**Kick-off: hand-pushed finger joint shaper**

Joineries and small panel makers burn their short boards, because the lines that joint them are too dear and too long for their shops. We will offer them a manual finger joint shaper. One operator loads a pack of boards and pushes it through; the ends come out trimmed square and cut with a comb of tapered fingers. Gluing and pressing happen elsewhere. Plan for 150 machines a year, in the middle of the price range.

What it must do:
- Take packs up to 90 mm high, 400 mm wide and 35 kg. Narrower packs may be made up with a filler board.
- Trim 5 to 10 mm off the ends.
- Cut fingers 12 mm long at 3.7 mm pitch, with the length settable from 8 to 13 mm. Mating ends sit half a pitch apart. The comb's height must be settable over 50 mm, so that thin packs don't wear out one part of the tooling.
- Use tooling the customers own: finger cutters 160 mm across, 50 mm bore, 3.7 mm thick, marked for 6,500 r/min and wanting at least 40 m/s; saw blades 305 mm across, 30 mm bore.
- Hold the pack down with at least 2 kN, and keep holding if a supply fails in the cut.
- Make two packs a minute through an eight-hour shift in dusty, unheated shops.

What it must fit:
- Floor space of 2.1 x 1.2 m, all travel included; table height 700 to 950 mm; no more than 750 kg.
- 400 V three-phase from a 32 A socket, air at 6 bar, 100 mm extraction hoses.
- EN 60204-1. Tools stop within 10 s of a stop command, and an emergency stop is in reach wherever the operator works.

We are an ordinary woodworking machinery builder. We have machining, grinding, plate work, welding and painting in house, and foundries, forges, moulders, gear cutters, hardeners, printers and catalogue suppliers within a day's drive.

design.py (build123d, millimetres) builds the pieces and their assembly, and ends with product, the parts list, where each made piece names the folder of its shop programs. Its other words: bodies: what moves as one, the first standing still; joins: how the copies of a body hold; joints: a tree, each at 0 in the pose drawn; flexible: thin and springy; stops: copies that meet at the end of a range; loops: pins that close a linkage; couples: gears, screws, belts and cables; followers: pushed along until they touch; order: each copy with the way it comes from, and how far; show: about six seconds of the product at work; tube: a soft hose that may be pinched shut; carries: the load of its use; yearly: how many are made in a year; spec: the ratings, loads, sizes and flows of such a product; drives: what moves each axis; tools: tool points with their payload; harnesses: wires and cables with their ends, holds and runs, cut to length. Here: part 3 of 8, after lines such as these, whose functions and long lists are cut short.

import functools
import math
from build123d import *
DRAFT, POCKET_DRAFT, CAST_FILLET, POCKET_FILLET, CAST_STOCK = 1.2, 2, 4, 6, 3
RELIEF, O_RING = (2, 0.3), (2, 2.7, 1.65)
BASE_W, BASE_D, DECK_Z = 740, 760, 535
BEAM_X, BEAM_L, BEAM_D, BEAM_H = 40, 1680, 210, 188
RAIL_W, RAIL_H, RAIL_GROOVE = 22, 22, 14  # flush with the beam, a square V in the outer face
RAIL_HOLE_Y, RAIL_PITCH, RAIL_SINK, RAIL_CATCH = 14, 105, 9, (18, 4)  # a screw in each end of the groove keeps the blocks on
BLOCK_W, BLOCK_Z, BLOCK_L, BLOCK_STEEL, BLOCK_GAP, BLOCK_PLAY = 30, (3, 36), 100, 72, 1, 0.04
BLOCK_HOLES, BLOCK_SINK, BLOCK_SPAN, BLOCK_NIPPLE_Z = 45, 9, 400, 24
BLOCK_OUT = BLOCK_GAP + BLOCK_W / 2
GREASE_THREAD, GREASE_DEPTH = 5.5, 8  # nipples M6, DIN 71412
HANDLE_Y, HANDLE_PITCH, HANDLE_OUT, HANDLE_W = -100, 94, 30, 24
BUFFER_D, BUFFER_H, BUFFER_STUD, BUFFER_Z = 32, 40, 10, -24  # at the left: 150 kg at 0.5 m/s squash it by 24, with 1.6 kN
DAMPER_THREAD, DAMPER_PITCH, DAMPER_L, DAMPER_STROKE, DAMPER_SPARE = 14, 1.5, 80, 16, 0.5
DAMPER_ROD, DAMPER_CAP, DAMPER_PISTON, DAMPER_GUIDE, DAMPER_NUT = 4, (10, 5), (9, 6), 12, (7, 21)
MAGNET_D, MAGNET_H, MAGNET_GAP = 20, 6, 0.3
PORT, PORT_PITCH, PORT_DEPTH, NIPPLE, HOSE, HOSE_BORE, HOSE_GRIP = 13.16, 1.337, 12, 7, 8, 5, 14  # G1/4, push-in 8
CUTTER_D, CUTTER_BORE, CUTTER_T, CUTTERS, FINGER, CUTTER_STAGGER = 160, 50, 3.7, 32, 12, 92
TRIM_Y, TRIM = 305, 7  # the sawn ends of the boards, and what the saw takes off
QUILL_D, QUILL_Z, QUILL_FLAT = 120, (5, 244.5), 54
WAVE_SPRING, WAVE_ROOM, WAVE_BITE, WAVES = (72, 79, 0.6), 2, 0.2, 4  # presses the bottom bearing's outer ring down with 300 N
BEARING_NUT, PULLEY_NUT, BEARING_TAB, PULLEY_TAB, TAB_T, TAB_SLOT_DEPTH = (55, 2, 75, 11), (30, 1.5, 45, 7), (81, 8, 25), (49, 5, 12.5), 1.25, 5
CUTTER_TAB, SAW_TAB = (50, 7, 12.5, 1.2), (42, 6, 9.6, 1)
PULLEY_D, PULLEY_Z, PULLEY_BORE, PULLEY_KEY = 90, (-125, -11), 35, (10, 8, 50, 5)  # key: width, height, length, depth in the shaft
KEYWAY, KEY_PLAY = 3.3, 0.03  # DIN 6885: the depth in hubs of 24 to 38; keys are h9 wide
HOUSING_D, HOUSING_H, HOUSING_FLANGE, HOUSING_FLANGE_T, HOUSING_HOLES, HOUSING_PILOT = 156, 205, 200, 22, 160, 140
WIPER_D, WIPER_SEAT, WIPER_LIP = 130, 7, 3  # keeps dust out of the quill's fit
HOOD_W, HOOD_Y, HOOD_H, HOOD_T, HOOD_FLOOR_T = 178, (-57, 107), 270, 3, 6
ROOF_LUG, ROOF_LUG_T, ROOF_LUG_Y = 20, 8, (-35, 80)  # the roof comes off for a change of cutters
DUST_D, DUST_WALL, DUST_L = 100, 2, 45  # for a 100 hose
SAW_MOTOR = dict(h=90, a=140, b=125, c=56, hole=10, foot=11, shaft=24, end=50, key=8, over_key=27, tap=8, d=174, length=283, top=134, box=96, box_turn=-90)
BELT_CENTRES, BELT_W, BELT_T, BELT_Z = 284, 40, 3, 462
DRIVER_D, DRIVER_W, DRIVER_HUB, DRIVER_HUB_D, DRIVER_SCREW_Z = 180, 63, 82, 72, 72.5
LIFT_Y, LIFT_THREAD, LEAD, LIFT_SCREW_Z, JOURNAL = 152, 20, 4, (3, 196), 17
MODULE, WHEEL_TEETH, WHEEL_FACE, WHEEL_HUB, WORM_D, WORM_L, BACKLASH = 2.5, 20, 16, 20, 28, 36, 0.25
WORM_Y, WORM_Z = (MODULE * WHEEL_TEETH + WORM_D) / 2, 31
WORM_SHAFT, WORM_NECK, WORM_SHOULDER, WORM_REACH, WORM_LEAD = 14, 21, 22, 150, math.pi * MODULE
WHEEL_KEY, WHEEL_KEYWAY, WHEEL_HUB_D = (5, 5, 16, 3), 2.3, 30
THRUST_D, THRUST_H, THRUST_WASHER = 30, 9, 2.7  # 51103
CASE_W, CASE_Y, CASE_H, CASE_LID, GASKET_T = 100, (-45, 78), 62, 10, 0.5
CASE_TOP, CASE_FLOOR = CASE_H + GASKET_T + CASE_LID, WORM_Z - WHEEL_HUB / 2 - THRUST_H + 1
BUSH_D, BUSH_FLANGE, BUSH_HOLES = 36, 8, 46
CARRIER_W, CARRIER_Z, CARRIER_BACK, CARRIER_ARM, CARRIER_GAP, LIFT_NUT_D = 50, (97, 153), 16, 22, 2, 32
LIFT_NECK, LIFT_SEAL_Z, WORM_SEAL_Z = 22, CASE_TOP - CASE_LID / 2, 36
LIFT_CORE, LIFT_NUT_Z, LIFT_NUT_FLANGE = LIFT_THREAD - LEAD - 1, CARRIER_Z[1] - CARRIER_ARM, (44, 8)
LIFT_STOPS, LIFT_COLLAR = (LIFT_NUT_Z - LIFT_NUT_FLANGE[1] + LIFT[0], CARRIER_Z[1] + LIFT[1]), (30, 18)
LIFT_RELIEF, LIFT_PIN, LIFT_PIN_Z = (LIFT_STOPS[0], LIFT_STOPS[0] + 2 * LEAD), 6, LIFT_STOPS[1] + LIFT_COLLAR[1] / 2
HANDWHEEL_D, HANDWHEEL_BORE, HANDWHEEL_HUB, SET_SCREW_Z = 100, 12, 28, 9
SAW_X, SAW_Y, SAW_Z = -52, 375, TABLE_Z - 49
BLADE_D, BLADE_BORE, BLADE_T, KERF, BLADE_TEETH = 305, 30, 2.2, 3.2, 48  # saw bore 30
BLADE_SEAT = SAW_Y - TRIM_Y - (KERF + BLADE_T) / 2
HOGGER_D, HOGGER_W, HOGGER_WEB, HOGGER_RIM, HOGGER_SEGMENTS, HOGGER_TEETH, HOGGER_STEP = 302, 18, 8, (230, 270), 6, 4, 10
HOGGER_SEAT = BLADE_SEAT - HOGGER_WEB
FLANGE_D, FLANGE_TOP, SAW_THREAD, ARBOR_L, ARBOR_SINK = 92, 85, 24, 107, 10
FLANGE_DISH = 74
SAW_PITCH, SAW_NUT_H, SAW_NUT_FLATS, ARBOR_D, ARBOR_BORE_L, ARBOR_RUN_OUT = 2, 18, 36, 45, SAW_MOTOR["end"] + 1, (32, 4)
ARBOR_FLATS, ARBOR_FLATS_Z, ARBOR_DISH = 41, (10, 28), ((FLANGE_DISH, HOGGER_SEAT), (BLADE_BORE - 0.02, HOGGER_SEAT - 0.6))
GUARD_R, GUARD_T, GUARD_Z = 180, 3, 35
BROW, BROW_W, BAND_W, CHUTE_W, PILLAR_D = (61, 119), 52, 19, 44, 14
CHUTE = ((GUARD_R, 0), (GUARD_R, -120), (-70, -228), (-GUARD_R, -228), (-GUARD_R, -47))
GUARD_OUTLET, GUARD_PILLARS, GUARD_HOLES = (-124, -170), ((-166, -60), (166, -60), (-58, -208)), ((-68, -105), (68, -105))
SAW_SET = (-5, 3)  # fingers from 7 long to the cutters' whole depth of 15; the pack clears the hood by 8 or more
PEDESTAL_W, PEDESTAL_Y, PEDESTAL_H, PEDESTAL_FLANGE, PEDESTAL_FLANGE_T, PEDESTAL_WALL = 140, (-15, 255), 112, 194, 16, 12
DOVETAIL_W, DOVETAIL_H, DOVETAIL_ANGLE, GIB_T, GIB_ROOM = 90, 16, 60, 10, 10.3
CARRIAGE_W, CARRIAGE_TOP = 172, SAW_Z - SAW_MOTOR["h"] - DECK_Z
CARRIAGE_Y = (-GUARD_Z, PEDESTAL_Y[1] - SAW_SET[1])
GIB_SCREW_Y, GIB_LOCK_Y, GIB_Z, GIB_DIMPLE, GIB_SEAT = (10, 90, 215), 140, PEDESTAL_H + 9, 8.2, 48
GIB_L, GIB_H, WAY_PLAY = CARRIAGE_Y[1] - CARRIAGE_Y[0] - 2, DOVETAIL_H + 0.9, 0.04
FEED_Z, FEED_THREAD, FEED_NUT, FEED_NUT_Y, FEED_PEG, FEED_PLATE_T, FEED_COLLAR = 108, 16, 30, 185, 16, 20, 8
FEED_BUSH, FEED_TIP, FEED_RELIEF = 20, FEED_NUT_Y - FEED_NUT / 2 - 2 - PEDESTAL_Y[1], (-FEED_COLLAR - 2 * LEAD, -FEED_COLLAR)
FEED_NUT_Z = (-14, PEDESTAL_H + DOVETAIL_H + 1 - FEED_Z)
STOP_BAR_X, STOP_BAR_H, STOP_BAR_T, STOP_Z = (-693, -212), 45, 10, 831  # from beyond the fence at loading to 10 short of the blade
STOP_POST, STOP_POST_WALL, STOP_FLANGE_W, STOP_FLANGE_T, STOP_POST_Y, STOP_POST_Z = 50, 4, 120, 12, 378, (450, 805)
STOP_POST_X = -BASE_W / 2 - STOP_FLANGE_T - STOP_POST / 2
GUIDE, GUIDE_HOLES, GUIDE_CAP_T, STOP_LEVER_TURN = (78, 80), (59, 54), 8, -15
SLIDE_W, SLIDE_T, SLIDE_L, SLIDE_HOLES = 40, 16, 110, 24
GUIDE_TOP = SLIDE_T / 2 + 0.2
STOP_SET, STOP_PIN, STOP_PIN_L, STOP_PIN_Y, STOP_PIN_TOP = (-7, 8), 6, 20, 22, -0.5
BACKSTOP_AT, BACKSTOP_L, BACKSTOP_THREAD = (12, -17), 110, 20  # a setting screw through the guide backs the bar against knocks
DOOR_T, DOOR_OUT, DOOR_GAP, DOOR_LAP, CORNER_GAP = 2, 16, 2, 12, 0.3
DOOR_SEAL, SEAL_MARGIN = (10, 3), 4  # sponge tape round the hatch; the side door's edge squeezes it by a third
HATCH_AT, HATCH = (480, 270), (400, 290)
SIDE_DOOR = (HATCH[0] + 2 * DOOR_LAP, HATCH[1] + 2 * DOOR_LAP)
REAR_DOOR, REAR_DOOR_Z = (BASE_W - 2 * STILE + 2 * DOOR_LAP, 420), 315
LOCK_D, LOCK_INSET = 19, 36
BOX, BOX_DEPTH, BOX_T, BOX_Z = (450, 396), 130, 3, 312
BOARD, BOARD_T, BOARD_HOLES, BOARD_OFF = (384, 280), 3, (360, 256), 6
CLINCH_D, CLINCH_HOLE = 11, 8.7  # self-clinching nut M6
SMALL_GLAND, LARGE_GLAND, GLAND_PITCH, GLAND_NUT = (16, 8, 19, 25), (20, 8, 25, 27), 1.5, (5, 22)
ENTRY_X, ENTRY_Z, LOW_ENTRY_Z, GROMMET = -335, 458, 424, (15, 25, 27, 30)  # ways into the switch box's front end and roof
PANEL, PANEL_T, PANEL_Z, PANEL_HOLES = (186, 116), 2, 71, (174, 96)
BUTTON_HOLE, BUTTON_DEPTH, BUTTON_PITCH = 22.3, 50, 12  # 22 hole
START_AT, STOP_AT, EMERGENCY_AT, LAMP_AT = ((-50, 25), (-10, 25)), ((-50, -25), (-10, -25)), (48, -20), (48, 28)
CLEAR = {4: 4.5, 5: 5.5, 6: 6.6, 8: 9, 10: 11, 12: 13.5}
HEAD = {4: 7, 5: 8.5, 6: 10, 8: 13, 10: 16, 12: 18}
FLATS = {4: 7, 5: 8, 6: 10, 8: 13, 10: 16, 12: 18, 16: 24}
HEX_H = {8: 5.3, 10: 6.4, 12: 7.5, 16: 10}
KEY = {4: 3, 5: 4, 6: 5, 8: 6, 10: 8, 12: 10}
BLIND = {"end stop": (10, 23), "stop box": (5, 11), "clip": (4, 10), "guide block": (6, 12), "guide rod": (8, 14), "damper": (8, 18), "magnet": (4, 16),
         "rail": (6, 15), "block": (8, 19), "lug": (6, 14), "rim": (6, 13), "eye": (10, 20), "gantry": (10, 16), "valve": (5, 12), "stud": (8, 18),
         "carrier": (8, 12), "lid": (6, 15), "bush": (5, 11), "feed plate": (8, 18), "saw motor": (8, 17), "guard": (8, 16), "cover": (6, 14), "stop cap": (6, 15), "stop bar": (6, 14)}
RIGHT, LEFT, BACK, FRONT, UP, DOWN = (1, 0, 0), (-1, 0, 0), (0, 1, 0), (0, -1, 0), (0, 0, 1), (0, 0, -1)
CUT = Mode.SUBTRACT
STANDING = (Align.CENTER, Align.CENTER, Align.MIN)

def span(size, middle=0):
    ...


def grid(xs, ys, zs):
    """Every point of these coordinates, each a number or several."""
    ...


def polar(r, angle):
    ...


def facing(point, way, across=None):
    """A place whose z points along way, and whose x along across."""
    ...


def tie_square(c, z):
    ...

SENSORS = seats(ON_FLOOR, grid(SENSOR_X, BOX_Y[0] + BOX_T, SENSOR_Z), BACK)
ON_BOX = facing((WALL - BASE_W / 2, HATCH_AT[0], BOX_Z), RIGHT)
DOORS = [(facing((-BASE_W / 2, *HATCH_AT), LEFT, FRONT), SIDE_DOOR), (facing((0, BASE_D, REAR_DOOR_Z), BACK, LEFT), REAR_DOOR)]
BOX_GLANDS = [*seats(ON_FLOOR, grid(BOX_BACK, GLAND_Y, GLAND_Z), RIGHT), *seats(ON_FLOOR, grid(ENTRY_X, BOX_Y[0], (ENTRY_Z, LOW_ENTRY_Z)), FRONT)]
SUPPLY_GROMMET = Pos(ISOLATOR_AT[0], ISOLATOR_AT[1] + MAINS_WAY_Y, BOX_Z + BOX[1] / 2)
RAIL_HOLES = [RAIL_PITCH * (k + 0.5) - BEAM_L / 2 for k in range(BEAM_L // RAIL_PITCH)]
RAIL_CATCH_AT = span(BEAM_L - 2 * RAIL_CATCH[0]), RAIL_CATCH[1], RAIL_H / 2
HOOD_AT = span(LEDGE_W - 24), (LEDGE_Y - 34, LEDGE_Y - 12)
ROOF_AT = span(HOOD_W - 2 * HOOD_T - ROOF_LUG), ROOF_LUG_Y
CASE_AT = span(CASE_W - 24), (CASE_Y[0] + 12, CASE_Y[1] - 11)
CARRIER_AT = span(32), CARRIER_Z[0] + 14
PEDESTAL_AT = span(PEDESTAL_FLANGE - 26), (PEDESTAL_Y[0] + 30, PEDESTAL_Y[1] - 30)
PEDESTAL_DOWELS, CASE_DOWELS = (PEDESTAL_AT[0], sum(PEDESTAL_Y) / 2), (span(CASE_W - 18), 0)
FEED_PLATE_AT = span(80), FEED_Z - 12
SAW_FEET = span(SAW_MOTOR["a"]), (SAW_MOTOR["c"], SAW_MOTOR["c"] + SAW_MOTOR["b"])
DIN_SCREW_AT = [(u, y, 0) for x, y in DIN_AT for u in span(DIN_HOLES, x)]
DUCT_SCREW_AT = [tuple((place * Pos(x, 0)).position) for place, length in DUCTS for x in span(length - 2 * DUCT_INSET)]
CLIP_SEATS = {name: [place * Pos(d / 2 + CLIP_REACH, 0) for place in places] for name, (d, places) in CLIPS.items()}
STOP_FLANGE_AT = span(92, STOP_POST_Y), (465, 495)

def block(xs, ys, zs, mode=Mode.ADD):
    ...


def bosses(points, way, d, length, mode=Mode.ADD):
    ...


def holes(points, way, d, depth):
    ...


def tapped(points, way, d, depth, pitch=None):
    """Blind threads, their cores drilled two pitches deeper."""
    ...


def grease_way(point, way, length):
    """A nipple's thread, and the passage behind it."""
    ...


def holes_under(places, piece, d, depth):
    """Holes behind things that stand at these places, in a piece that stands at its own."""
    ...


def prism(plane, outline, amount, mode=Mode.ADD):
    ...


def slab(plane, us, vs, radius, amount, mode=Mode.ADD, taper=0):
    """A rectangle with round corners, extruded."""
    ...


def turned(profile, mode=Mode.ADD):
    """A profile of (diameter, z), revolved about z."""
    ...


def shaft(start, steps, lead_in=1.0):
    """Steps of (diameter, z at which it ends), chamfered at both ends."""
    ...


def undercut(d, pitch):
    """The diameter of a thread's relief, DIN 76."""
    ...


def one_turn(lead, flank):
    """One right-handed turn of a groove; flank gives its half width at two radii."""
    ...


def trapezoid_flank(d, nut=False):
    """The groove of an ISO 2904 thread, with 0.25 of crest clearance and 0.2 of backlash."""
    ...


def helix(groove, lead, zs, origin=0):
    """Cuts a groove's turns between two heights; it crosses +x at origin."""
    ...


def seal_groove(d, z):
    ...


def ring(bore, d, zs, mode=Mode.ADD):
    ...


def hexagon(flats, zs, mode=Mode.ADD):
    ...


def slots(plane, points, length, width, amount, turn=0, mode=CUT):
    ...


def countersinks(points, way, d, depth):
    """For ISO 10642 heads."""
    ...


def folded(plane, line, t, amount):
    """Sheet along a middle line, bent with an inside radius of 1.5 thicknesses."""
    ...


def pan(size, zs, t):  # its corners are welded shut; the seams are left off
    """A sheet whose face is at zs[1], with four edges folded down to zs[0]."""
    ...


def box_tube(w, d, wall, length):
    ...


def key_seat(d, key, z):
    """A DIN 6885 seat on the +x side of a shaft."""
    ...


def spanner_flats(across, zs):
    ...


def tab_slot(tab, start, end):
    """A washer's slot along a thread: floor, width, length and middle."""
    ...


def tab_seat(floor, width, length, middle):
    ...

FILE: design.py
def make_hood_roof():
    with BuildPart() as roof:
        block(span(HOOD_W), HOOD_Y, (0, HOOD_T))
        fillet(roof.edges().filter_by(Axis.Z).group_by(Axis.Y)[-1], 2.5 * HOOD_T)
        holes(grid(*ROOF_AT, 0), UP, CLEAR[6], HOOD_T)
    return roof.part


def make_roof_lug():
    with BuildPart() as lug:
        block(span(ROOF_LUG), span(ROOF_LUG), (-ROOF_LUG_T, 0))
        holes([(0, 0, 0)], DOWN, 6, ROOF_LUG_T)
    return lug.part


def make_hood_floor():
    with BuildPart() as floor:
        slab(Plane.XY, span(HOOD_W), (HOOD_Y[0] - 8, HOOD_Y[1]), 2.5 * HOOD_T, -HOOD_FLOOR_T)
        slots(Plane.XY, [(0, -HOUSING_D / 2)], HOUSING_D + QUILL_D + 6, QUILL_D + 6, -HOOD_FLOOR_T, 90)  # the hood draws off to the rear
        holes(grid(*HOOD_AT, 0), DOWN, CLEAR[6], HOOD_FLOOR_T)
    return floor.part


def make_dust_spigot():
    with BuildPart() as spigot:
        ring(DUST_D - 2 * DUST_WALL, DUST_D, (0, DUST_L))
    return spigot.part


# Spindle lift


def gear_room():
    """The worm case's hollow, from above."""
    with BuildSketch() as room:
        Circle(MODULE * (WHEEL_TEETH + 2) / 2 + 3.5)
        with Locations((0, (WORM_Y + 21) / 2)):
            RectangleRounded(2 * WORM_SHOULDER + 0.2, WORM_Y + 21, 8.5)
    return room.sketch


def make_worm_case():
    room = gear_room()
    with BuildPart() as case:
        slab(Plane.XY, span(CASE_W), CASE_Y, 8, CASE_H)
        extrude(Pos(0, 0, CASE_FLOOR) * room, amount=CASE_H, mode=CUT)
        holes([(0, 0, CASE_FLOOR)], DOWN, THRUST_D, 1)
        holes([(0, 0, 0)], UP, JOURNAL, CASE_FLOOR)
        holes([(0, WORM_Y, WORM_Z)], RIGHT, BUSH_D, CASE_W)
        holes([(0, WORM_Y, WORM_Z)], LEFT, WORM_SHAFT, CASE_W)
        tapped(grid(CASE_W / 2, WORM_Y, span(BUSH_HOLES, WORM_Z)), LEFT, *BLIND["bush"])
        holes(grid(*CASE_AT, 0), UP, CLEAR[8], CASE_H)
        holes(grid(*CASE_DOWELS, 0), UP, 6, 12)
    return case.part


def make_worm_case_gasket():
    room = gear_room()
    with BuildPart() as gasket:
        slab(Plane.XY, span(CASE_W), CASE_Y, 8, GASKET_T)
        extrude(room, amount=GASKET_T, mode=CUT)
        holes(grid(*CASE_AT, 0), UP, CLEAR[8], GASKET_T)
    return gasket.part


def make_worm_case_lid():
    with BuildPart() as lid:
        slab(Plane.XY, span(CASE_W), CASE_Y, 8, CASE_LID)
        holes([(0, 0, 0)], UP, LIFT_NECK, CASE_LID)
        holes([(0, WORM_Y, 0)], UP, 6, CASE_LID)
        holes(grid(*CASE_AT, 0), UP, CLEAR[8], CASE_LID)
    return lid.part


def worm_blank():
    with BuildPart() as blank:
        shaft(2 - CASE_W / 2, [(WORM_SHAFT - 0.05, -WORM_SHOULDER), (WORM_NECK, -WORM_L / 2), (WORM_D + 2 * MODULE, WORM_L / 2), (WORM_NECK, WORM_SHOULDER),
                               (WORM_SHAFT - 0.05, WORM_REACH), (HANDWHEEL_BORE - 0.02, WORM_REACH + HANDWHEEL_HUB)])
        seal_groove(WORM_SHAFT, WORM_SEAL_Z)
    return blank.part


def worm_flank():
    return [(r, WORM_LEAD / 4 + (r - WORM_D / 2) * math.tan(math.radians(20))) for r in (WORM_D / 2 - 1.25 * MODULE, WORM_D / 2 + 1.2 * MODULE)]


def make_worm():
    blank, groove = worm_blank(), one_turn(WORM_LEAD, worm_flank())
    with BuildPart() as worm:
        add(blank)
        helix(groove, WORM_LEAD, span(2 * WORM_SHOULDER))
        set_screw_flat(WORM_REACH)
    return worm.part


def set_screw_flat(hub):
    block((HANDWHEEL_BORE / 2 - 1, HANDWHEEL_BORE), span(HANDWHEEL_BORE), span(10, hub + SET_SCREW_Z), CUT)


def make_worm_wheel():
    pitch, pressure = MODULE * WHEEL_TEETH / 2, math.radians(20)
    base, root, tip = pitch * math.cos(pressure), pitch - 1.25 * MODULE, pitch + MODULE
    twist = math.degrees(WHEEL_FACE * MODULE / WORM_D / pitch)  # the teeth lean by the worm's lead angle

    def half(r):
        angle = math.acos(min(base / r, 1))
        return math.degrees((math.pi * MODULE / 2 - BACKLASH) / (2 * pitch) + math.tan(pressure) - pressure - math.tan(angle) + angle)

    with BuildSketch(Plane.XY.offset(-WHEEL_FACE / 2)) as teeth:
        with BuildLine():
            for k in range(WHEEL_TEETH):
                a = 360 * k / WHEEL_TEETH - twist / 2
                for s in (-1, 1):
                    Line(polar(root, a + s * half(root)), polar(base, a + s * half(base)))
                    Spline(*[polar(r, a + s * half(r)) for r in (base, (base + pitch) / 2, pitch, (pitch + tip) / 2, tip)])
                ThreePointArc(*[polar(tip, a + s * half(tip)) for s in (-1, 0, 1)])
                ThreePointArc(*[polar(root, a + t) for t in (half(root), 180 / WHEEL_TEETH, 360 / WHEEL_TEETH - half(root))])
        make_face()
    with BuildPart() as wheel:
        add(Solid.extrude_linear_with_rotation(teeth.sketch.face(), (0, 0, -WHEEL_FACE / 2), (0, 0, WHEEL_FACE), twist))
        Cylinder(WHEEL_HUB_D / 2, WHEEL_HUB)
        Cylinder(JOURNAL / 2, WHEEL_HUB, mode=CUT)
        block((0, JOURNAL / 2 + WHEEL_KEYWAY), span(WHEEL_KEY[0]), span(WHEEL_HUB), CUT)  # keyed hub 17
    return wheel.part


def make_worm_bush():
    inner, face = WORM_SHOULDER + 0.1, CASE_W / 2
    with BuildPart() as bush:
        turned([(WORM_SHAFT, inner), (BUSH_D - 2, inner), (BUSH_D - 0.04, inner + 2), (BUSH_D - 0.04, face), (58, face), (58, face + BUSH_FLANGE),
                (26, face + BUSH_FLANGE), (26, face + 30), (WORM_SHAFT, face + 30)])
        holes(grid(0, span(BUSH_HOLES), face), UP, CLEAR[5], BUSH_FLANGE)
    return bush.part


def lift_screw_blank():
    with BuildPart() as blank:
        shaft(LIFT_SCREW_Z[0], [(JOURNAL - 0.03, WORM_Z + WHEEL_HUB / 2), (28, CASE_TOP - CASE_LID - 0.4), (LIFT_NECK - 0.05, LIFT_STOPS[0]),
                                (LIFT_CORE, LIFT_RELIEF[1]), (LIFT_THREAD, LIFT_STOPS[1]), (LIFT_CORE - 0.03, LIFT_SCREW_Z[1])])
        seal_groove(LIFT_NECK, LIFT_SEAL_Z)
    return blank.part


def make_lift_screw():  # Tr20x4
    blank, groove = lift_screw_blank(), one_turn(LEAD, trapezoid_flank(LIFT_THREAD))
    with BuildPart() as screw:
        add(blank)
        key_seat(JOURNAL, WHEEL_KEY, WORM_Z)
        helix(groove, LEAD, (LIFT_RELIEF[1] - 1.5, LIFT_STOPS[1] + 1.5))
        holes([(LIFT_CORE / 2, 0, LIFT_PIN_Z)], LEFT, LIFT_PIN, LIFT_CORE)
    return screw.part


def make_lift_collar():
    d, height = LIFT_COLLAR
    with BuildPart() as collar:
        shaft(-height / 2, [(d, height / 2)])
        holes([(0, 0, -height / 2)], UP, LIFT_CORE, height)
        holes([(d / 2, 0, 0)], LEFT, LIFT_PIN, d)
    return collar.part


def lift_nut_profile():
    bore, (flange, under) = LIFT_THREAD - LEAD, LIFT_NUT_FLANGE
    return [(bore, -under), (flange, -under), (flange, 0), (LIFT_NUT_D + 0.05, 0), (LIFT_NUT_D + 0.05, CARRIER_ARM - 2), (LIFT_NUT_D - 1, CARRIER_ARM), (bore, CARRIER_ARM)]


def make_lift_nut():
    groove = one_turn(LEAD, trapezoid_flank(LIFT_THREAD, nut=True))
    with BuildPart() as nut:
        turned(lift_nut_profile())
        helix(groove, LEAD, (-LIFT_NUT_FLANGE[1] - 2, CARRIER_ARM + 2), LEAD / 2 - LIFT_NUT_Z)
    return nut.part


def make_lift_carrier():
    arm = CARRIER_Z[1] - CARRIER_ARM, CARRIER_Z[1]
    with BuildPart() as carrier:
        block(span(CARRIER_W), (QUILL_FLAT, QUILL_FLAT + CARRIER_BACK), CARRIER_Z)
        block(span(CARRIER_W), (QUILL_FLAT, LIFT_Y), arm)
        bosses([(0, LIFT_Y, arm[0])], UP, CARRIER_W, CARRIER_ARM)
        holes([(0, LIFT_Y, arm[0])], UP, LIFT_NUT_D, CARRIER_ARM)
        holes(grid(CARRIER_AT[0], QUILL_FLAT, CARRIER_AT[1]), BACK, CLEAR[8], CARRIER_BACK)
    return carrier.part


# Trim saw


def dovetail_half(z):
    """Half the dovetail's width at z above the pedestal's ways."""
    return DOVETAIL_W / 2 - (DOVETAIL_H - z) / math.tan(math.radians(DOVETAIL_ANGLE))


def across_ways(y):
    return Plane((0, y, PEDESTAL_H), x_dir=RIGHT, z_dir=FRONT)


def pedestal_hollow():  # cored
    with BuildPart() as hollow:
        slab(Plane.XY.offset(-CAST_STOCK), span(PEDESTAL_W - 2 * PEDESTAL_WALL), (PEDESTAL_Y[0] + PEDESTAL_WALL + 8, PEDESTAL_Y[1] - PEDESTAL_WALL), 14,
             PEDESTAL_H - 32 + CAST_STOCK, taper=POCKET_DRAFT)
        fillet(hollow.edges().group_by(Axis.Z)[-1], 2 * CAST_FILLET)
    return hollow.part


def saw_pedestal_casting():  # with stock under the foot, on the ways and on the rear end
    (front, back), top, hollow = PEDESTAL_Y, PEDESTAL_H + CAST_STOCK, pedestal_hollow()
    foot, beyond = Plane.XY.offset(-CAST_STOCK), back + 30
    with BuildPart() as casting:
        slab(foot, span(PEDESTAL_FLANGE), (front, beyond + 10), 12, PEDESTAL_FLANGE_T + 2 + CAST_STOCK, taper=DRAFT)
        slab(foot, span(PEDESTAL_W), (front + 6, beyond), 10, top + CAST_STOCK, taper=DRAFT)
        slab(Plane.XY.offset(top), span(DOVETAIL_W + 8), (front + 14, beyond - 10), 6, DOVETAIL_H, taper=DRAFT)
        fillet([edge for face in casting.faces().filter_by(Plane.XY) for wire in face.inner_wires() for edge in wire.edges()], CAST_FILLET)
        prism(Plane.YZ.offset(-PEDESTAL_FLANGE), [(back + CAST_STOCK + 2, -CAST_STOCK), (back + 2, top + DOVETAIL_H), (2 * back, top + DOVETAIL_H), (2 * back, -CAST_STOCK)],
              2 * PEDESTAL_FLANGE, CUT)
        add(hollow, mode=CUT)
    return casting.part


def nut_channel():
    return span(FEED_NUT + 4), (FEED_NUT_Y - FEED_NUT / 2 + SAW_SET[0], PEDESTAL_Y[1]), (FEED_Z - 16, CARRIAGE_TOP)


def channel_reliefs():
    (left, right), (front, _), (floor, _) = nut_channel()
    return grid((left + 3, right - 3), front + 3, floor)


def make_saw_pedestal():
    (front, back), casting = PEDESTAL_Y, saw_pedestal_casting()
    half = [(PEDESTAL_FLANGE, -PEDESTAL_H), (PEDESTAL_FLANGE, 0), (dovetail_half(0), 0), (dovetail_half(DOVETAIL_H - 1), DOVETAIL_H - 1), (dovetail_half(DOVETAIL_H - 1), DOVETAIL_H)]
    with BuildPart() as pedestal:
        add(casting)
        prism(across_ways(back), half + [(-x, z) for x, z in half[::-1]], back - front, Mode.INTERSECT)
        block(*nut_channel(), CUT)
        holes(channel_reliefs(), UP, 10, CARRIAGE_TOP)
        holes(grid(*PEDESTAL_AT, 0), UP, CLEAR[10], PEDESTAL_FLANGE_T)
        holes(grid(*PEDESTAL_AT, PEDESTAL_FLANGE_T), UP, HEAD[10] + 2, 2)
        holes(grid(*PEDESTAL_DOWELS, 0), UP, 8, PEDESTAL_FLANGE_T + 2)
        tapped(grid(FEED_PLATE_AT[0], back, FEED_PLATE_AT[1]), FRONT, *BLIND["feed plate"])
    return pedestal.part


def make_saw_carriage():
    (front, back), roof = CARRIAGE_Y, DOVETAIL_H + 1
    with BuildPart() as carriage:
        block(span(CARRIAGE_W), CARRIAGE_Y, (PEDESTAL_H, CARRIAGE_TOP))
        prism(across_ways(back), [(-dovetail_half(0) - WAY_PLAY, 0), (dovetail_half(0) + GIB_ROOM, 0),
                                  (dovetail_half(roof) + GIB_ROOM, roof), (-dovetail_half(roof) - WAY_PLAY, roof)], back - front, CUT)
        holes(grid(CARRIAGE_W / 2, (*GIB_SCREW_Y, GIB_LOCK_Y), GIB_Z), LEFT, 8, CARRIAGE_W / 2 - GIB_SEAT)
        holes([(0, FEED_NUT_Y, CARRIAGE_TOP)], DOWN, FEED_PEG, CARRIAGE_TOP - PEDESTAL_H)
        holes(grid(*SAW_FEET, CARRIAGE_TOP), DOWN, *BLIND["saw motor"])  # IEC 90L base
        holes(grid(*SAW_FEET, CARRIAGE_TOP), DOWN, 6.8, CARRIAGE_TOP - PEDESTAL_H)
        tapped([(x, front, SAW_Z - DECK_Z + v) for x, v in GUARD_HOLES], BACK, *BLIND["guard"])
        grease_way((-CARRIAGE_W / 2, GIB_LOCK_Y, GIB_Z), RIGHT, CARRIAGE_W / 2)
    return carriage.part


def gib_dimples(x):
    return grid(x, [y - CARRIAGE_Y[1] + 1 for y in sorted((*GIB_SCREW_Y, GIB_LOCK_Y))], GIB_Z - PEDESTAL_H)


def make_gib():  # the carriage hooks under it
    with BuildPart() as gib:
        prism(Plane.XZ, [(dovetail_half(0) + WAY_PLAY, 0), (dovetail_half(0) + GIB_T, 0), (dovetail_half(GIB_H) + GIB_T, GIB_H), (dovetail_half(GIB_H) + WAY_PLAY, GIB_H)], GIB_L)
        holes(gib_dimples(GIB_SEAT), RIGHT, GIB_DIMPLE, GIB_T)  # the screws' tips bear square, and carry it along
    return gib.part


def make_feed_plate():
    with BuildPart() as plate:
        slab(Plane.XZ, span(110), (-26, 32), 6, -FEED_PLATE_T)
        holes([(0, 0, 0)], BACK, FEED_BUSH, FEED_PLATE_T)
        holes(grid(FEED_PLATE_AT[0], 0, FEED_PLATE_AT[1] - FEED_Z), BACK, CLEAR[8], FEED_PLATE_T)
    return plate.part


def feed_screw_blank():
    with BuildPart() as blank:
        shaft(FEED_TIP, [(FEED_THREAD, FEED_RELIEF[0]), (FEED_THREAD - LEAD - 1, FEED_RELIEF[1]), (24, 0), (WORM_SHAFT - 0.05, FEED_PLATE_T + 0.1),
                         (HANDWHEEL_BORE - 0.02, FEED_PLATE_T + HANDWHEEL_HUB)])
    return blank.part


def make_feed_screw():  # Tr16x4
    blank, groove = feed_screw_blank(), one_turn(LEAD, trapezoid_flank(FEED_THREAD))
    with BuildPart() as screw:
        add(blank)
        set_screw_flat(FEED_PLATE_T)
        helix(groove, LEAD, (FEED_TIP - 1.5, FEED_RELIEF[0] + 1.5))
    return screw.part


def feed_peg_profile():
    top = FEED_NUT_Z[1]
    return [(0, top), (FEED_PEG + 0.04, top), (FEED_PEG + 0.04, top + FEED_PEG - 1), (FEED_PEG - 1, top + FEED_PEG), (0, top + FEED_PEG)]


def make_feed_nut():
    groove = one_turn(LEAD, trapezoid_flank(FEED_THREAD, nut=True))
    with BuildPart() as nut:
        block(span(FEED_NUT), span(FEED_NUT), FEED_NUT_Z)
        turned(feed_peg_profile())
        holes([(0, -FEED_NUT / 2, 0)], BACK, FEED_THREAD - LEAD, FEED_NUT)
        with Locations(facing((0, 0, 0), BACK)):
            helix(groove, LEAD, span(FEED_NUT + 4), LEAD / 2 + PEDESTAL_Y[1] - FEED_NUT_Y)
    return nut.part


def make_saw_arbor():
    bore, deep = SAW_MOTOR["shaft"], ARBOR_BORE_L
    with BuildPart() as arbor:
        shaft(0, [(ARBOR_D, HOGGER_SEAT - 12), (FLANGE_D, HOGGER_SEAT), (BLADE_BORE - 0.02, FLANGE_TOP - 5), (undercut(SAW_THREAD, SAW_PITCH), FLANGE_TOP - 1), (SAW_THREAD, ARBOR_L)])  # saw arbor 30
        turned([*ARBOR_DISH, (ARBOR_DISH[1][0], HOGGER_SEAT)], CUT)  # the flange grips at its rim
        holes([(0, 0, 0)], UP, bore, deep)
        holes([(0, 0, deep)], DOWN, *ARBOR_RUN_OUT)  # the slotting tool runs out here
        block(span(SAW_MOTOR["key"]), (0, bore / 2 + KEYWAY), (0, deep), CUT)  # keyed hub 24
        holes([(0, 0, 0)], UP, CLEAR[8], ARBOR_L)
        holes([(0, 0, ARBOR_L)], DOWN, HEAD[8] + 1, ARBOR_SINK)
        spanner_flats(ARBOR_FLATS, ARBOR_FLATS_Z)
        tab_seat(*tab_slot(SAW_TAB, FLANGE_TOP, ARBOR_L))
    return arbor.part


def make_saw_flange():
    height = FLANGE_TOP - BLADE_SEAT - BLADE_T
    with BuildPart() as flange:
        turned([(BLADE_BORE, 1), (FLANGE_DISH, 1), (FLANGE_DISH, 0), (FLANGE_D, 0), (FLANGE_D, 6), (60, 11), (54, height), (BLADE_BORE, height)])
    return flange.part


def make_saw_nut():  # M24x2
    return make_nut(SAW_THREAD, SAW_NUT_H, SAW_NUT_FLATS)

def make_guard_back():
    with BuildPart() as back:
        with BuildSketch():
            with BuildLine():
                ThreePointArc((-GUARD_R, 0), (0, GUARD_R), CHUTE[0])
                Polyline(*CHUTE[:-1], (-GUARD_R, 0))
            make_face()
        extrude(amount=GUARD_T, dir=UP)
        holes([(0, 0, 0)], UP, 50, GUARD_T)
        holes([(*GUARD_OUTLET, 0)], UP, DUST_D - 2 * DUST_WALL, GUARD_T)
        holes([(*p, 0) for p in GUARD_HOLES], UP, CLEAR[8], GUARD_T)
    return back.part


def make_guard_band():  # its brow reaches over the blade and clears the pack
    with BuildPart() as band:
        for start, end, width in ((0, BROW[0], BAND_W), (*BROW, BROW_W)):
            with BuildSketch(Plane.XZ.rotated((0, 0, start))):
                with Locations((GUARD_R, 0)):
                    Rectangle(GUARD_T, width, align=(Align.MAX, Align.MIN))
            revolve(axis=Axis.Z, revolution_arc=end - start)
    return band.part


def chute_line():
    half = GUARD_T / 2
    return [(x - half * (x == GUARD_R) + half * (x == -GUARD_R), y + 1.5 * half * (0 < k < len(CHUTE) - 1)) for k, (x, y) in enumerate(CHUTE)]


def make_guard_chute():
    with BuildPart() as chute:
        folded(Plane.XY, chute_line(), GUARD_T, CHUTE_W)
    return chute.part


def make_guard_pillar():
    with BuildPart() as pillar:
        Cylinder(PILLAR_D / 2, CHUTE_W, align=STANDING)
        tapped([(0, 0, CHUTE_W)], DOWN, *BLIND["cover"])
    return pillar.part


def make_guard_cover():
    with BuildPart() as cover:
        prism(Plane.XY, [(GUARD_R, CHUTE[-1][1]), *CHUTE[1:]], GUARD_T)
        fillet(cover.edges().filter_by(Axis.Z), 5)
        holes([(*p, 0) for p in GUARD_PILLARS], UP, CLEAR[6], GUARD_T)
    return cover.part


# Stop bar


def make_stop_flange():
    with BuildPart() as flange:
        slab(Plane.YZ, span(STOP_FLANGE_W), (0, DECK_Z - STOP_POST_Z[0]), 6, STOP_FLANGE_T)
        with Locations((0, -STOP_POST_Y, -STOP_POST_Z[0])):
            holes(grid(0, *STOP_FLANGE_AT), RIGHT, CLEAR[8], STOP_FLANGE_T)
    return flange.part


def make_stop_post():
    with BuildPart() as post:
        box_tube(STOP_POST, STOP_POST, STOP_POST_WALL, STOP_POST_Z[1] - STOP_POST_Z[0])
    return post.part


def make_stop_guide():
    with BuildPart() as guide:
        block(*map(span, GUIDE), (STOP_POST_Z[1] - STOP_Z, GUIDE_TOP))
        block(span(SLIDE_W + 0.2), span(GUIDE[1]), (-SLIDE_T / 2, GUIDE_TOP), CUT)
        tapped(grid(*map(span, GUIDE_HOLES), GUIDE_TOP), DOWN, *BLIND["stop cap"])
        holes([(0, STOP_PIN_Y, STOP_PIN_TOP)], DOWN, STOP_PIN, STOP_PIN_L)
        holes([(BACKSTOP_AT[0], GUIDE[1] / 2, BACKSTOP_AT[1])], FRONT, 8, BACKSTOP_THREAD)
        holes([(BACKSTOP_AT[0], -GUIDE[1] / 2, BACKSTOP_AT[1])], BACK, CLEAR[8], GUIDE[1] - BACKSTOP_THREAD)
    return guide.part


def make_stop_cap():
    with BuildPart() as cap:
        Box(*GUIDE, GUIDE_CAP_T, align=STANDING)
        countersinks(grid(*map(span, GUIDE_HOLES), GUIDE_CAP_T), DOWN, 6, GUIDE_CAP_T)
        holes([(0, 0, 0)], UP, 8, GUIDE_CAP_T)
    return cap.part


def make_stop_slide():
    front = TRIM_Y + TRIM + STOP_BAR_T - STOP_POST_Y
    with BuildPart() as slide:
        block(span(SLIDE_W), (front, front + SLIDE_L), span(SLIDE_T))
        slots(Plane.XY.offset(-SLIDE_T / 2), [(0, STOP_PIN_Y - sum(STOP_SET) / 2)], STOP_SET[1] - STOP_SET[0] + STOP_PIN, STOP_PIN + 1, SLIDE_T / 2, 90)
        tapped(grid(span(SLIDE_HOLES), front, 0), BACK, *BLIND["stop bar"])
    return slide.part


def make_stop_bar():
    with BuildPart() as bar:
        block([x - STOP_POST_X for x in STOP_BAR_X], (0, STOP_BAR_T), span(STOP_BAR_H))
        countersinks(grid(span(SLIDE_HOLES), 0, 0), BACK, 6, STOP_BAR_T)
    return bar.part


# Doors and switch box


def door(size):
    pan(size, (DOOR_GAP, DOOR_OUT), DOOR_T)
    holes([(size[0] / 2 - LOCK_INSET, 0, DOOR_OUT)], DOWN, LOCK_D + 0.3, DOOR_T)


def make_side_door():
    with BuildPart() as side:
        door(SIDE_DOOR)
    return side.part


def make_door_seal():
    width, thickness = DOOR_SEAL
    with BuildPart() as seal:
        with BuildSketch():
            Rectangle(*(size + 2 * (SEAL_MARGIN + width) for size in HATCH))
            offset(amount=-width, mode=CUT)
        extrude(amount=thickness)
    return seal.part


def make_rear_door():
    with BuildPart() as rear:
        door(REAR_DOOR)
        slots(Plane.XY.offset(DOOR_OUT), GridLocations(140, 24, 3, 10).local_locations, 110, 6, -DOOR_T)  # the motor's cooling air
        tongue = [(DOORS[1][0].inverse() * place).position for place in SCREWS["Tongue screw"][-1]]
        slots(Plane.XY.offset(DOOR_OUT), [(p.X, p.Y) for p in tongue], 2 * CLEAR[4], CLEAR[4], -DOOR_T, 90)  # the tongue is set to its switch
    return rear.part


def make_switch_box():
    with BuildPart() as box:
        pan(BOX, (0, BOX_DEPTH), BOX_T)
        holes(grid(span(BOARD_HOLES[0]), span(BOARD_HOLES[1], HATCH_AT[1] - BOX_Z), BOX_DEPTH), DOWN, CLINCH_HOLE, BOX_T)
        holes_under(BOX_GLANDS, ON_BOX, SMALL_GLAND[0] + 0.3, BOX_T)
        holes_under([SUPPLY_GROMMET], ON_BOX, GROMMET[1], BOX_T)
        holes_under(SENSORS, ON_BOX, CLEAR[12], BOX_T)
        holes_under(CLIP_SEATS["Motor cable clip"], ON_BOX, 4, BOX_T)
    return box.part


def make_switch_plate():
    with BuildPart() as plate:
        slab(Plane.XY, *map(span, BOARD), 5, -BOARD_T)
        holes(grid(*map(span, BOARD_HOLES), 0), DOWN, CLEAR[6], BOARD_T)
        holes(DIN_SCREW_AT + DUCT_SCREW_AT, DOWN, 5, BOARD_T)
    return plate.part


def make_button_panel():
    with BuildPart() as panel:
        slab(Plane.XY, *map(span, PANEL), 4, PANEL_T)
        holes([(*p, 0) for p in (*START_AT, *STOP_AT, EMERGENCY_AT, LAMP_AT)], UP, BUTTON_HOLE, PANEL_T)
        holes(grid(*map(span, PANEL_HOLES), 0), UP, CLEAR[5], PANEL_T)
    return panel.part


# Standard parts


@functools.cache
def make_screw(standard, d, length):
    with BuildPart() as screw:
        turned([(0, -length), (d - 1.2, -length), (d, 0.6 - length), (d, 0), (0, 0)])
        if standard == "ISO4762":
            turned([(0, 0), (HEAD[d], 0), (HEAD[d], 0.9 * d), (0.9 * HEAD[d], d), (0, d)])
            hexagon(KEY[d], (0.45 * d, d), CUT)
        elif standard == "ISO4017":
            hexagon(FLATS[d], (0, HEX_H[d]))
        elif standard == "ISO7380":
            turned([(0, 0), (1.75 * d, 0), (1.75 * d, 0.1 * d), (1.4 * d, 0.38 * d), (0.8 * d, 0.55 * d), (0, 0.55 * d)])
            hexagon(KEY[d] - 1, (0.2 * d, d), CUT)
        elif standard == "ISO10642":
            turned([(0, 0), (2.24 * d, 0), (d, -0.62 * d), (0, -0.62 * d)])
            hexagon(KEY[d] - 1, (-0.4 * d, 0), CUT)
        elif standard == "ISO4026":
            hexagon(d / 2, (-d / 2, 0), CUT)
    return screw.part


@functools.cache
def make_nut(d, height, flats=None):
    flats = flats or FLATS[d]
    with BuildPart() as nut:
        hexagon(flats, (0, height))
        turned([(d, 0), (0.98 * flats, 0), (1.2 * flats, height / 6), (1.2 * flats, height * 5 / 6), (0.98 * flats, height), (d, height)], Mode.INTERSECT)
    return nut.part


def make_lock_nut(d, height, collar):
    nut = make_nut(d, height)
    with BuildPart() as locked:
        add(nut)
        turned([(d, height), (FLATS[d] - 0.4, height), (FLATS[d] - 1.4, collar), (d, collar)])
    return locked.part


@functools.cache
def make_spring_washer(bore, d, height):
    with BuildPart() as washer:
        ring(bore, d, (0, height))
        with Locations(Location((d / 2, 0, height / 2), (30, 0, 0))):
            Box(d / 2, 0.4, 4 * height, mode=CUT)
    return washer.part


@functools.cache
def make_ring(bore, d, height):
    """A washer, a spacer or a bearing's ring."""
    with BuildPart() as part:
        ring(bore, d, (0, height))
    return part.part


def make_inner_ring(bearing):
    return make_ring(bearing[0], bearing[1], bearing[3])


def make_outer_ring(bearing):
    return make_ring(bearing[1] + 0.1, bearing[2], bearing[3])


def make_wave_spring():
    bore, d, t = WAVE_SPRING
    rise, steps = WAVE_ROOM + WAVE_BITE - t, 6
    with BuildPart() as wave:
        for k in range(steps + 1):
            with BuildSketch(Plane.XZ.rotated((0, 0, 360 * k / steps / WAVES))):
                with Locations(((bore + d) / 4, t / 2 + rise * math.sin(math.pi * k / steps) ** 2)):
                    Rectangle((d - bore) / 2, t)
        loft(ruled=True)
    with BuildPart() as spring:
        with PolarLocations(0, WAVES):
            add(wave.part)
    return spring.part


def make_quill_wiper():
    with BuildPart() as wiper:
        turned([(QUILL_D + 3, -WIPER_SEAT), (WIPER_D + 0.1, -WIPER_SEAT), (WIPER_D + 0.1, 0), (QUILL_D + 5, 0), (QUILL_D + 1.5, WIPER_LIP),
                (QUILL_D - 0.04, WIPER_LIP), (QUILL_D - 0.04, WIPER_LIP - 1), (QUILL_D + 3, -2)])
    return wiper.part


def make_slotted_nut(d, pitch, outside, height):
    with BuildPart() as nut:
        turned([(d, 0), (outside, 0), (outside, height - 3), (d + 10, height), (d, height)])
        with PolarLocations(outside / 2, 4):
            Box(5, 6, height, align=STANDING, mode=CUT)
    return nut.part


def make_tab_washer(nut, tab):  # one of its teeth is bent into a slot of the nut below
    (d, _, rim, height), (outside, width, reach) = nut, tab
    with BuildPart() as washer:
        ring(d + 0.1, rim - 5, (0, TAB_T))
        with PolarLocations((outside + rim - 7) / 4, 13):
            Box((outside - rim + 7) / 2, 5, TAB_T, align=STANDING)
        block((rim / 2 - 1, outside), span(6), (0, TAB_T), CUT)
        block((rim / 2 - 1 - TAB_T, rim / 2 - 1), span(5), (1 - height, 0))
        block((reach, d / 2 + 1), span(width), (0, TAB_T))
    return washer.part


def make_tanged_washer(d, outside, width, reach, thickness):
    with BuildPart() as washer:
        ring(d + 0.1, outside, (0, thickness))
        block((reach, d / 2 + 1), span(width), (0, thickness))
    return washer.part


@functools.cache
def make_dowel(d, length):
    with BuildPart() as dowel:
        shaft(0, [(d, length)], d / 10)
    return dowel.part


def make_o_ring(outside):
    with BuildPart() as seal:
        Torus((outside - O_RING[0]) / 2, O_RING[0] / 2)
    return seal.part


def make_key(key, edge):
    width, height, length, _ = key
    with BuildPart() as part:
        slots(Plane.XY, [(0, 0)], length - 0.2, width - KEY_PLAY, height, mode=Mode.ADD)
        chamfer(part.edges().filter_by(Plane.XY), edge)
    return part.part


def make_spring_pin(d, length):  # a little wider than its hole, which it grips
    with BuildPart() as pin:
        shaft(0, [(d + 0.08, length)], 0.5)
        holes([(0, 0, 0)], UP, 0.6 * d, length)
        block((0, d), span(0.4), (0, length), CUT)
    return pin.part


def rail_groove(play=0.0):
    """The V, in y and z from the rail's outer edge."""
    low, high = span(RAIL_GROOVE + 2 * BLOCK_GAP, RAIL_H / 2)
    return [(-BLOCK_GAP - play, low), (RAIL_GROOVE / 2 - play, RAIL_H / 2), (-BLOCK_GAP - play, high)]


@functools.cache
def make_rail():
    with BuildPart() as rail:
        block(span(BEAM_L), (0, RAIL_W), (0, RAIL_H))
        chamfer(rail.edges().filter_by(Axis.X), 0.8)
        prism(Plane.YZ.offset(-BEAM_L / 2), rail_groove(), BEAM_L, CUT)
        holes(grid(RAIL_HOLES, RAIL_HOLE_Y, 0), UP, CLEAR[6], RAIL_H)
        holes(grid(RAIL_HOLES, RAIL_HOLE_Y, RAIL_H), DOWN, HEAD[6] + 1, RAIL_SINK)
        holes(grid(*RAIL_CATCH_AT), FRONT, HEAD[5] + 1, RAIL_W)
        holes(grid(*RAIL_CATCH_AT), BACK, 5, 15)
    return rail.part


@functools.cache
def make_rail_block():
    (low, high), ys = BLOCK_Z, span(BLOCK_W, -BLOCK_OUT)
    with BuildPart() as carriage:
        block(span(BLOCK_STEEL), ys, BLOCK_Z)
        block(span(BLOCK_L), (ys[0] + 1, ys[1]), (low, high - 1))  # end caps that turn the balls, with wipers
        prism(Plane.YZ.offset(-BLOCK_L / 2), rail_groove(BLOCK_PLAY), BLOCK_L)  # two rows of balls
        holes(grid(span(BLOCK_HOLES), -BLOCK_OUT, low), UP, CLEAR[8], high)
        holes(grid(span(BLOCK_HOLES), -BLOCK_OUT, low), UP, HEAD[8] + 1, BLOCK_SINK)
        for x, way in zip(span(BLOCK_L), (RIGHT, LEFT)):
            holes([(x, -BLOCK_OUT, BLOCK_NIPPLE_Z)], way, 6, GREASE_DEPTH)
    return carriage.part


@functools.cache
def make_grease_nipple():
    with BuildPart() as nipple:
        shaft(-GREASE_THREAD, [(6, 1)], 0.6)
        hexagon(7, (0, 3))
        turned([(0, 3), (6, 3), (4.9, 4.4), (4.9, 5.8), (6.5, 6.8), (6.5, 7.9), (3.2, 10.5), (0, 10.5)])
        holes([(0, 0, -GREASE_THREAD)], UP, 2.5, GREASE_THREAD + 8)
    return nipple.part


def make_buffer():
    with BuildPart() as buffer:
        shaft(-BUFFER_STUD, [(6, 0), (BUFFER_D, BUFFER_H)], 0.6)
    return buffer.part


def make_damper():  # its nose on z = 0
    bore, piston = DAMPER_PISTON
    with BuildPart() as damper:
        shaft(-DAMPER_L, [(DAMPER_THREAD, 0)])
        spanner_flats(DAMPER_THREAD - 2, (-DAMPER_L, 8 - DAMPER_L))
        holes([(0, 0, 0)], DOWN, DAMPER_ROD + 0.1, DAMPER_GUIDE)
        holes([(0, 0, -DAMPER_GUIDE)], DOWN, bore + 0.1, piston + DAMPER_STROKE)
    return damper.part


def make_damper_rod():
    (bore, piston), (cap, height) = DAMPER_PISTON, DAMPER_CAP
    with BuildPart() as rod:
        shaft(-DAMPER_GUIDE - piston, [(bore, -DAMPER_GUIDE), (DAMPER_ROD, DAMPER_STROKE), (cap, DAMPER_STROKE + height)])
    return rod.part


def make_table_magnet():  # its face on z = 0
    with BuildPart() as magnet:
        shaft(-MAGNET_H, [(MAGNET_D, 0)], 0.4)
        ring(MAGNET_D - 5, MAGNET_D - 4, (-1, 0), CUT)  # between the magnet and its steel pot
        countersinks([(0, 0, 0)], DOWN, 4, MAGNET_H)
    return magnet.part


def make_table_handle():
    with BuildPart() as handle:
        block(span(HANDLE_PITCH + 18), span(HANDLE_W), (0, HANDLE_OUT))
        fillet(handle.edges().group_by(Axis.Z)[-1], 3)
        slab(Plane.XZ.offset(-HANDLE_W / 2), span(HANDLE_PITCH - 18), span(2 * HANDLE_OUT - 18), 6, HANDLE_W, CUT)
        holes(grid(span(HANDLE_PITCH), 0, 0), UP, CLEAR[6], HANDLE_OUT)
        holes(grid(span(HANDLE_PITCH), 0, 10), UP, HEAD[6] + 1, HANDLE_OUT)
    return handle.part


def make_clamping_lever(d, stud, reach):
    hub, high = 1.6 * d + 6, 2.5 * d + 6
    with BuildPart() as lever:
        turned([(0, -stud), (d - 1.2, -stud), (d, 0.6 - stud), (d, 0), (1.6 * d, 0), (1.6 * d, 0.75 * d), (hub, 1.5 * d), (hub, high - 2), (hub - 4, high), (0, high)])
        prism(Plane.XZ.offset(-0.6 * d), [(0, high - 1.5 * d), (reach, 1.5 * high - 0.7 * d), (reach, 1.5 * high), (reach - d, 1.5 * high), (0, high - 2)], 1.2 * d)
    return lever.part


@functools.cache
def make_handwheel():
    rim = HANDWHEEL_D / 2 - 8
    with BuildPart() as wheel:
        turned([(HANDWHEEL_BORE, 0), (30, 0), (30, 18), (2 * rim, HANDWHEEL_HUB - 1), (2 * rim, HANDWHEEL_HUB + 5), (30, HANDWHEEL_HUB), (HANDWHEEL_BORE, HANDWHEEL_HUB)])
        with Locations((0, 0, HANDWHEEL_HUB + 2)):
            Torus(rim, 8)
            with Locations((0, rim)):
                Cone(5, 9, 55, align=STANDING)
        holes([(0, 0, SET_SCREW_Z)], RIGHT, 6, 15)
    return wheel.part


@functools.cache
def make_finger_cutter():  # two carbide teeth, turning clockwise seen from above
    tip, body = CUTTER_D / 2, CUTTER_D / 2 - 25
    with BuildPart() as cutter:
        with BuildSketch():
            with BuildLine():
                for a in (0, 180):
                    Polyline(polar(body, a + 7), polar(tip, a), polar(tip - 3, a + 13))
                    ThreePointArc(polar(tip - 3, a + 13), polar(tip - 14, a + 48), polar(body, a + 100))
                    ThreePointArc(polar(body, a + 100), polar(body, a + 140), polar(body, a + 187))
            make_face()
        extrude(amount=CUTTER_T, dir=UP)
        flank = [(CUTTER_BORE, 0), (CUTTER_D - 2 * FINGER - 6, 0), (CUTTER_D + 0.2, (CUTTER_T - 0.6) / 2)]
        turned(flank + [(d, CUTTER_T - z) for d, z in flank[::-1]], Mode.INTERSECT)
    return cutter.part


def make_saw_blade():  # turning anticlockwise seen from the table
    tip, step = BLADE_D / 2, 360 / BLADE_TEETH
    with BuildPart() as blade:
        prism(Plane.XY, [polar(r, (k + t) * step) for k in range(BLADE_TEETH) for r, t in ((tip - 12, -0.75), (tip - 4, -0.6), (tip - 1, -0.05), (tip - 12, -0.15))], BLADE_T)
        with BuildSketch(Plane.XY.offset((BLADE_T - KERF) / 2)):  # carbide tips
            with PolarLocations(0, BLADE_TEETH):
                Polygon((tip, 0), (tip - 8, -1.4), (tip - 8, -4), (tip - 0.8, -3), align=None)
        extrude(amount=KERF, dir=UP)
        holes([(0, 0, 0)], UP, BLADE_BORE, BLADE_T)
    return blade.part


def make_hogger():  # the blade lies on z = 0; each segment's teeth step back from it
    tip, root, side = HOGGER_D / 2, HOGGER_RIM[1] / 2 - 2, (KERF - BLADE_T) / 2
    width = (HOGGER_W - side) / HOGGER_TEETH
    with BuildPart() as hogger:
        ring(BLADE_BORE, HOGGER_RIM[1], (-HOGGER_WEB, 0))
        ring(*HOGGER_RIM, (-HOGGER_W, 0))
        for k in range(HOGGER_TEETH):
            with BuildSketch(Plane.XY.offset(-side - k * width)):
                with PolarLocations(0, HOGGER_SEGMENTS, -k * HOGGER_STEP):
                    Polygon((tip, 0), (root, -4), polar(root, -HOGGER_STEP), (tip - 2, -7), align=None)
            extrude(amount=width, dir=DOWN)
    return hogger.part


def make_belt():
    lean = math.degrees(math.acos((DRIVER_D - PULLEY_D) / 2 / BELT_CENTRES))
    with BuildPart() as belt:
        with BuildSketch():
            for grow, mode in ((BELT_T, Mode.ADD), (0, CUT)):
                large = [polar(DRIVER_D / 2 + grow, a) for a in (lean, 180, -lean)]
                small = [Vector(BELT_CENTRES, 0) + polar(PULLEY_D / 2 + grow, a) for a in (-lean, 0, lean)]
                with BuildLine():
                    ThreePointArc(*large)
                    Line(large[2], small[0])
                    ThreePointArc(*small)
                    Line(small[2], large[0])
                make_face(mode=mode)
        extrude(amount=BELT_W / 2, both=True)
    return belt.part


# Motors: the shaft points to +z from its shoulder, the feet stand at y = -h


def cable_entry(m):
    """Where the gland stands on the terminal box."""
    return (*polar(m["top"] - 24, 90 + m["box_turn"]), -0.14 * m["d"] - 1.12 * m["box"])


def make_motor_housing(m):
    d, feet = m["d"], span(m["b"] + 3 * m["hole"], -m["c"] - m["b"] / 2)
    front, back = -0.14 * d, 0.4 * d - m["length"]
    box = span(m["box"], front - 0.62 * m["box"])
    with BuildPart() as housing:
        turned([(m["shaft"] + 0.2, -1), (0.4 * d, -1), (0.4 * d, -0.05 * d), (0.88 * d, -0.06 * d), (0.96 * d, front), (0.96 * d, -0.26 * d),
                (0.88 * d, -0.26 * d), (0.88 * d, back), (m["shaft"] + 0.2, back)])
        with BuildSketch(Plane.XY.offset(back)):  # cooling fins
            with Locations(*[Rot(0, 0, a) * Pos(0.46 * d, 0) for a in (*range(-10, 200, 10), 250, 260, 270, 280, 290)]):
                Rectangle(0.08 * d, 0.018 * d)
        extrude(amount=front - back)
        for s in (-1, 1):
            block((s * 0.26 * d, s * (m["a"] / 2 + 1.4 * m["hole"])), (-m["h"], m["foot"] - m["h"]), feet)
            block((s * 0.26 * d, s * 0.34 * d), (-m["h"], -0.25 * d), feet)
        holes(grid(span(m["a"]), -m["h"], (-m["c"], -m["c"] - m["b"])), BACK, m["hole"], m["foot"])
        with Locations(Rot(0, 0, m["box_turn"])):  # terminal box and its lid
            block(span(m["box"]), (0.33 * d, m["top"] - 8), box)
            block(span(m["box"] + 4), (m["top"] - 8, m["top"]), (box[0] - 2, box[1] + 2))
        bosses([cable_entry(m)], DOWN, 22, SMALL_GLAND[-1])
    return housing.part


def make_motor_cowl(m):
    d = m["d"]
    with BuildPart() as cowl:
        bosses([(0, 0, -m["length"])], UP, d, 0.4 * d)
        fillet(cowl.edges().group_by(Axis.Z)[0], 0.05 * d)
        holes([(0, 0, 3 - m["length"])], UP, 0.94 * d, d)
        with BuildSketch(Plane.XY.offset(-m["length"])):  # air grille
            with PolarLocations(0.26 * d, 24):
                SlotOverall(0.26 * d, 0.025 * d)
        extrude(amount=3, mode=CUT)
    return cowl.part


def make_motor_shaft(m):
    d = m["d"]
    with BuildPart() as rotor:
        shaft(0.1 * d - m["length"], [(m["shaft"], -0.9), (m["shaft"] + 6, 0), (m["shaft"], m["end"])])
        block(span(m["key"] - KEY_PLAY), (0, m["over_key"] - m["shaft"] / 2), (5, m["end"] - 5))
        holes([(0, 0, m["end"])], DOWN, m["tap"], 2 * m["tap"])
        with Locations((0, 0, 0.2 * d - m["length"])):  # fan
            Cylinder(0.1 * d, 0.16 * d)
            with PolarLocations(0.22 * d, 7):
                Box(0.28 * d, 3, 0.16 * d)
    return rotor.part


# Air cylinders: the mounting face on z = 0, the rod out along +z, the ports toward +x


def port_heights(c):
    return -c["cap"] / 2, c["cap"] / 2 - c["length"]


def cylinder_end(c, z, inward):
    slab(Plane.XY.offset(z - c["cap"] / 2), span(c["width"]), span(c["width"]), 4, c["cap"])
    holes(tie_square(c, 0), DOWN, c["screw"] + 0.4, c["length"])
    holes([(c["width"] / 2, 0, z)], LEFT, PORT, PORT_DEPTH)
    holes([(c["bore"] / 2 - 3, 0, z)], inward, 4, c["cap"] / 2)
